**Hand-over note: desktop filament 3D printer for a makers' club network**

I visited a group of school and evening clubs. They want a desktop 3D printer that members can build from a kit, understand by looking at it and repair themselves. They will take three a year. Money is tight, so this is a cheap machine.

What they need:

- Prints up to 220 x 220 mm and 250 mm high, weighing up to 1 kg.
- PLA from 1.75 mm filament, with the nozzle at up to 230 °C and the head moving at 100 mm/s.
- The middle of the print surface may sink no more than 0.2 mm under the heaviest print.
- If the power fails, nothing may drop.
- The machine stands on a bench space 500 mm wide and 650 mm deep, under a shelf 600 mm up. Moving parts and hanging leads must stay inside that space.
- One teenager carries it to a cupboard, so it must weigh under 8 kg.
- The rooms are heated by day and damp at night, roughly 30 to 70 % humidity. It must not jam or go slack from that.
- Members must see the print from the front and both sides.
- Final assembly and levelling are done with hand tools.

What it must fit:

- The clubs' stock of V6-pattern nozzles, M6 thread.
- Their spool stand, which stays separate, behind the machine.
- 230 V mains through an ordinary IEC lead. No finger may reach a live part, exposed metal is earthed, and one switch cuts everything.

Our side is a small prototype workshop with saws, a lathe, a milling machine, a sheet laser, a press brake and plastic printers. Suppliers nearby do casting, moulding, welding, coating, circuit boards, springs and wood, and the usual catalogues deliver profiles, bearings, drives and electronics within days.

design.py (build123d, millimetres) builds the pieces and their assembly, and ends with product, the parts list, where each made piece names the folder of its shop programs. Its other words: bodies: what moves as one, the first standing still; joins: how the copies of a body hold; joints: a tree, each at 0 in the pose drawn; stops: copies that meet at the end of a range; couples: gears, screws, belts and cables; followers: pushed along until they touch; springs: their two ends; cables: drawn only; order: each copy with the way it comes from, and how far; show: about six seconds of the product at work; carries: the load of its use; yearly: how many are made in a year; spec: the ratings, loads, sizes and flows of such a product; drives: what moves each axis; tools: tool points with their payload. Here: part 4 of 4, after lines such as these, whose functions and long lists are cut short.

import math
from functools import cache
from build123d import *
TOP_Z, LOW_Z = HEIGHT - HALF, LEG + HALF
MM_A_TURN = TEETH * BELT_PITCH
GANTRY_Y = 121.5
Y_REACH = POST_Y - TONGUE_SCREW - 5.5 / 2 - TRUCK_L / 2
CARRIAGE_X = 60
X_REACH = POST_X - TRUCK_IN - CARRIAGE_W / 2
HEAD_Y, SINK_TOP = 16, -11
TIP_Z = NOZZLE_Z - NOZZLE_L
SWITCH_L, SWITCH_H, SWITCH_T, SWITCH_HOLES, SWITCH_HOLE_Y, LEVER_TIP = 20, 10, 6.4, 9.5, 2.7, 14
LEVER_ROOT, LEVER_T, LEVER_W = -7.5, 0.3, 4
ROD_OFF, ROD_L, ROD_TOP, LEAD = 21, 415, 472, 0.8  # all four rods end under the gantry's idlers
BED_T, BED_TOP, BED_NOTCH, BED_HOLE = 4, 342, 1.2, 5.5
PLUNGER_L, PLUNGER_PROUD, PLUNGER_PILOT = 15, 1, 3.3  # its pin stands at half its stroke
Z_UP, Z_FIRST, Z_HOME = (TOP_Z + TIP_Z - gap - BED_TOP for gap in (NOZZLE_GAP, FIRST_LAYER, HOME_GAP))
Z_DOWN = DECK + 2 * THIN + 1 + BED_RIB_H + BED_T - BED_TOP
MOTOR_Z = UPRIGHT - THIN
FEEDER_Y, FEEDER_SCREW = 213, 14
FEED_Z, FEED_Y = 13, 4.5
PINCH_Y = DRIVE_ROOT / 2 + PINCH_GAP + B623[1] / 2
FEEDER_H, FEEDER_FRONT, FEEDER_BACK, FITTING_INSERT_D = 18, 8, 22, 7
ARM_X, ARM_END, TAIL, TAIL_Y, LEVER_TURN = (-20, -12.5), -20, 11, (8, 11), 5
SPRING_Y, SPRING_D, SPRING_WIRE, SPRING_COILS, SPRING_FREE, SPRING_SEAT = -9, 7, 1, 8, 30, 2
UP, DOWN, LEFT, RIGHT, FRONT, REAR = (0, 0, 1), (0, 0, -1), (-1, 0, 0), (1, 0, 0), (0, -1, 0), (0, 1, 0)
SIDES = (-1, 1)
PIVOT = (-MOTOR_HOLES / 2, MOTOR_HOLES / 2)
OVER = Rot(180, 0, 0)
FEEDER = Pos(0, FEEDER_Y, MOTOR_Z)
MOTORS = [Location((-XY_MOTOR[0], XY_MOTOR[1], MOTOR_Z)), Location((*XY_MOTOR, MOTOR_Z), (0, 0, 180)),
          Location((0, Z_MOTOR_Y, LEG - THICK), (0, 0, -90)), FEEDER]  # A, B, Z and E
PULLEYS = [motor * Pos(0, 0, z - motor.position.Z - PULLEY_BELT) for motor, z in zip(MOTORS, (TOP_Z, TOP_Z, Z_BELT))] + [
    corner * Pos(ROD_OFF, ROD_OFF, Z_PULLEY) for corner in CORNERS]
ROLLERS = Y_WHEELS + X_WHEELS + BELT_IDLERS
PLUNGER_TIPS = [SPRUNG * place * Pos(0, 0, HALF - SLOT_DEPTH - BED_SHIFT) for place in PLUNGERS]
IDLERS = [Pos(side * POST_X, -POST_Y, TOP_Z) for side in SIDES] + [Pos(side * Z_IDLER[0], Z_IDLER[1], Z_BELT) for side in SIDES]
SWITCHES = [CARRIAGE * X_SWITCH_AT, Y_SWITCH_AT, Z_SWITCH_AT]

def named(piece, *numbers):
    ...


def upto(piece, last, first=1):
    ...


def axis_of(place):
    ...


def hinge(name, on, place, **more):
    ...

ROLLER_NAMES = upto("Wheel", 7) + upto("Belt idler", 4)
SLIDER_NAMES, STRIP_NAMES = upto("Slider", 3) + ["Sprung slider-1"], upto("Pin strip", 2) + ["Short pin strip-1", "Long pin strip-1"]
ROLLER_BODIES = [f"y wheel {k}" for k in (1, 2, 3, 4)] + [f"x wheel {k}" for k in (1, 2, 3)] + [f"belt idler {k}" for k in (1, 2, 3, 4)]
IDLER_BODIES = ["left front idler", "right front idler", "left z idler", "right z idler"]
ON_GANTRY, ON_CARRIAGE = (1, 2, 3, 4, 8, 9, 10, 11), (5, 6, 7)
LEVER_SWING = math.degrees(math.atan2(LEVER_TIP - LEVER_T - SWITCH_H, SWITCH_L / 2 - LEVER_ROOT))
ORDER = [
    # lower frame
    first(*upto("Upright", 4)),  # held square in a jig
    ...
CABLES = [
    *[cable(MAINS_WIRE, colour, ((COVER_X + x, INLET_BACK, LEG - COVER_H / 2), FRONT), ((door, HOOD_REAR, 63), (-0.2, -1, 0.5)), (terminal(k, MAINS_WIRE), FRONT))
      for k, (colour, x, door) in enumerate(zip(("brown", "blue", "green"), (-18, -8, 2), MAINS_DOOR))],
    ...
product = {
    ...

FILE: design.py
    "joins": [
        *[[name, f"Wheel bearing outer ring-{k}", join] for k, name in enumerate(ROLLER_NAMES, 1) for join in ("press", "stake")],
        *[[f"Flanged bearing outer ring-{7 + 2 * k}", f"Lower foot plate-{k}", "press"] for k in (1, 2, 3, 4)],
        *[[f"Flanged bearing outer ring-{8 + 2 * k}", "Base panel-1", "press"] for k in (1, 2, 3, 4)],
        *[[f"Slider insert-{k}", SLIDER_NAMES[(k - 1) // 2], "press"] for k in range(1, 9)],  # knurled inserts, melted in
        *[[standoff, "Controller tray-1", "press"] for standoff in upto("Short standoff", 3) + upto("Long standoff", 4)],  # self-clinching
        ["Fitting insert-1", "Feeder body-1", "press"],  # a knurled insert, melted in
        *[[rib, "Bed-1", "glue"] for rib in upto("Bed rib", 6)],
        *[[copy, "Driver shield-1", "solder"] for copy in STRIP_NAMES + upto("Stepper driver", 4)],
        ["Slot cover-1", "Upright-4", "snap"], ["Slot cover-2", "Upright-3", "snap"],
    ],
    "joints": [
        {"name": "y", "type": "slide", "on": "frame", "moves": "gantry", "at": [0, GANTRY_Y, TOP_Z], "axis": REAR, "range": [-Y_REACH - GANTRY_Y, Y_REACH - GANTRY_Y]},
        {"name": "x", "type": "slide", "on": "gantry", "moves": "carriage", "at": [CARRIAGE_X, GANTRY_Y, TOP_Z], "axis": RIGHT, "range": [-X_REACH - CARRIAGE_X, X_REACH - CARRIAGE_X]},
        {"name": "z", "type": "slide", "on": "frame", "moves": "bed", "at": [0, 0, BED_TOP], "axis": UP, "range": [Z_DOWN, Z_UP]},
        *[hinge(name, "frame", place) for name, place in zip(("motor a", "motor b", "motor z", "feed"), MOTORS)],
        *[hinge(f"rod {k}", "frame", place) for k, place in enumerate(PULLEYS[3:], 1)],
        *[hinge(body, "frame", place) for body, place in zip(IDLER_BODIES, IDLERS)],
        *[hinge(body, "carriage" if k in ON_CARRIAGE else "gantry", place) for k, (body, place) in enumerate(zip(ROLLER_BODIES, ROLLERS), 1)],
        hinge("lever", "frame", FEEDER * Pos(*PIVOT, FEED_Z), range=[0, LEVER_TURN]),
        hinge("pinch roller", "lever", FEEDER * Pos(0, PINCH_Y, FEED_Z)),
        *[{"name": f"plunger {k}", "type": "slide", "on": "bed", "moves": f"plunger {k}", "at": list(place.position), "axis": axis_of(place),
           "range": [-PLUNGER_PROUD, PLUNGER_PROUD]} for k, place in enumerate(PLUNGER_TIPS, 1)],
        *[hinge(f"{axis} switch", on, place * Pos(LEVER_ROOT, SWITCH_H, SWITCH_T / 2) * OVER, range=[0, LEVER_SWING], flexes=f"Home switch lever-{k}")
          for k, (axis, on, place) in enumerate(zip("xyz", ("carriage", "frame", "frame"), SWITCHES), 1)],
    ],
    "stops": [
        {"joint": "y", "at": -Y_REACH - GANTRY_Y, "between": ["Truck plate-1", "Y stop screw-1"]},
        {"joint": "y", "at": Y_REACH - GANTRY_Y, "between": ["Truck plate-1", "Y stop screw-4"]},
        {"joint": "x", "at": -X_REACH - CARRIAGE_X, "between": ["Carriage plate-1", "Truck plate-1"]},
        {"joint": "x", "at": X_REACH - CARRIAGE_X, "between": ["Carriage plate-1", "Truck plate-2"]},
        {"joint": "z", "at": Z_DOWN, "between": ["Bed-1", "Z stop nut-2"]},
        {"joint": "z", "at": Z_UP, "between": ["Slider-3", "Z stop nut-1"]},
        *[{"joint": "lever", "at": at, "between": ["Feeder lever-1", "Feeder body-1"]} for at in (0, LEVER_TURN)],
        *[{"joint": f"plunger {k}", "at": side * PLUNGER_PROUD, "between": [f"Spring plunger pin-{k}", f"Spring plunger-{k}"]} for k in (1, 2) for side in SIDES],
    ],
    # H-bot: motor a turns by x + y and motor b by x - y, 40 mm a turn; each is listed with one of its two axes
    "couples": [
        {"follows": "motor a", "drive": "x", "ratio": 360 / MM_A_TURN, "between": ["Pulley-1", "XY belt tail-1"], "belt": "XY belt side run-1"},
        {"follows": "motor b", "drive": "y", "ratio": -360 / MM_A_TURN, "between": ["Pulley-2", "XY belt beam run-1"], "belt": "XY belt side run-2"},
        *[{"follows": body, "drive": f"motor {name}", "between": [f"Flanged bearing outer ring-{2 * k - 1}", f"Pulley-{k}"], "belt": f"XY belt side run-{k}"}
          for k, (body, name) in enumerate(zip(IDLER_BODIES, "ab"), 1)],
        *[{"follows": f"rod {k}", "drive": "z", "ratio": -360 / LEAD, "between": [f"Z rod-{k}", f"Lifting nut-{k}"]} for k in (1, 2, 3, 4)],
        {"follows": "motor z", "drive": "rod 3", "between": ["Pulley-3", "Pulley-6"], "belt": "Z belt-1"},
        *[{"follows": body, "drive": "motor z", "between": [f"Flanged bearing outer ring-{2 * k - 1}", "Pulley-3"], "belt": "Z belt-1", "crossed": True}
          for k, body in enumerate(IDLER_BODIES[2:], 3)],
        *[{"follows": f"belt idler {k}", "drive": "motor a", "between": [f"Belt idler-{k}", "Pulley-1"], "belt": "XY belt side run-1", "crossed": True} for k in (1, 2)],
        *[{"follows": f"belt idler {5 - k}", "drive": f"belt idler {k}", "between": named("Belt idler", 5 - k, k), "belt": f"XY belt beam run-{3 - k}"} for k in (1, 2)],
        *[{"follows": f"y wheel {k}", "drive": "y", "between": [f"Top side rail-{1 + (k > 2)}", f"Wheel-{k}"], "friction": True} for k in (1, 2, 3, 4)],
        *[{"follows": f"x wheel {k}", "drive": "x", "between": ["Beam-1", f"Wheel-{4 + k}"], "friction": True} for k in (1, 2, 3)],
    ],
    "followers": [
        *[{"joint": f"{axis} switch", "between": [f"Home switch lever-{k}", pusher], "toward": -1}
          for k, (axis, pusher) in enumerate(zip("xyz", ("Belt idler-1", "Wheel-1", "Z home screw-1")), 1)],
        *[{"joint": f"plunger {k}", "between": [f"Spring plunger pin-{k}", "Upright-4"], "toward": -1} for k in (1, 2)],
    ],
    "springs": [{"copy": "Feeder spring-1", "from": ["lever", [ARM_X[1] - SPRING_SEAT, FEEDER_Y + SPRING_Y, MOTOR_Z + FEED_Z]],
                 "to": ["frame", [FEEDER_FRONT + SPRING_SEAT, FEEDER_Y + SPRING_Y, MOTOR_Z + FEED_Z]]}],
    # Each motor gives 0.2 N m running and 0.4 holding; x and y have both on pulleys of 12.73 at half the current, z has one on a lead of 0.8 at a sixth in efficiency
    "drives": [
        {"joint": "x", "by": ["Motor stator-1", "Motor rotor-1"], "rated": 30, "peak": 60, "speed": 100, "with": "y"},
        {"joint": "y", "by": ["Motor stator-2", "Motor rotor-2"], "rated": 30, "peak": 60, "speed": 100, "with": "x"},
        {"joint": "z", "by": ["Motor stator-3", "Motor rotor-3"], "rated": 250, "peak": 500, "speed": 2.5},
        {"joint": "feed", "by": ["Motor stator-4", "Motor rotor-4"], "rated": 0.2, "peak": 0.4, "speed": 360},
    ],
    "tools": [{"on": "Nozzle-1", "at": [CARRIAGE_X, GANTRY_Y + HEAD_Y, TOP_Z + TIP_Z], "payload_kg": 0.05}, {"on": "Bed-1", "at": [0, 0, BED_TOP], "payload_kg": 1}],
    "carries": [{"on": ["Bed-1"], "newtons": 10}],
    "cables": CABLES,
    "order": ORDER,
    # The filament passes behind the drive wheel, which feeds it by turning clockwise as seen from above
    "show": [
        {"move": {"z": Z_FIRST, "x": 40, "y": -25}, "seconds": 1.3},
        {"move": {"y": -225, "feed": -180}, "seconds": 0.9},
        {"move": {"x": -160, "feed": -360}, "seconds": 0.9},
        {"move": {"y": -25, "feed": -540}, "seconds": 0.9},
        {"move": {"x": 40, "feed": -720}, "seconds": 0.9},
        {"move": {"z": -150, "x": 0, "y": 0}, "seconds": 1.6},
    ],
    "spec": {"grams": 6500,  # an estimate
             "volts": 230, "watts": 90, "hot": {"Heater cartridge-1": 230}},
}
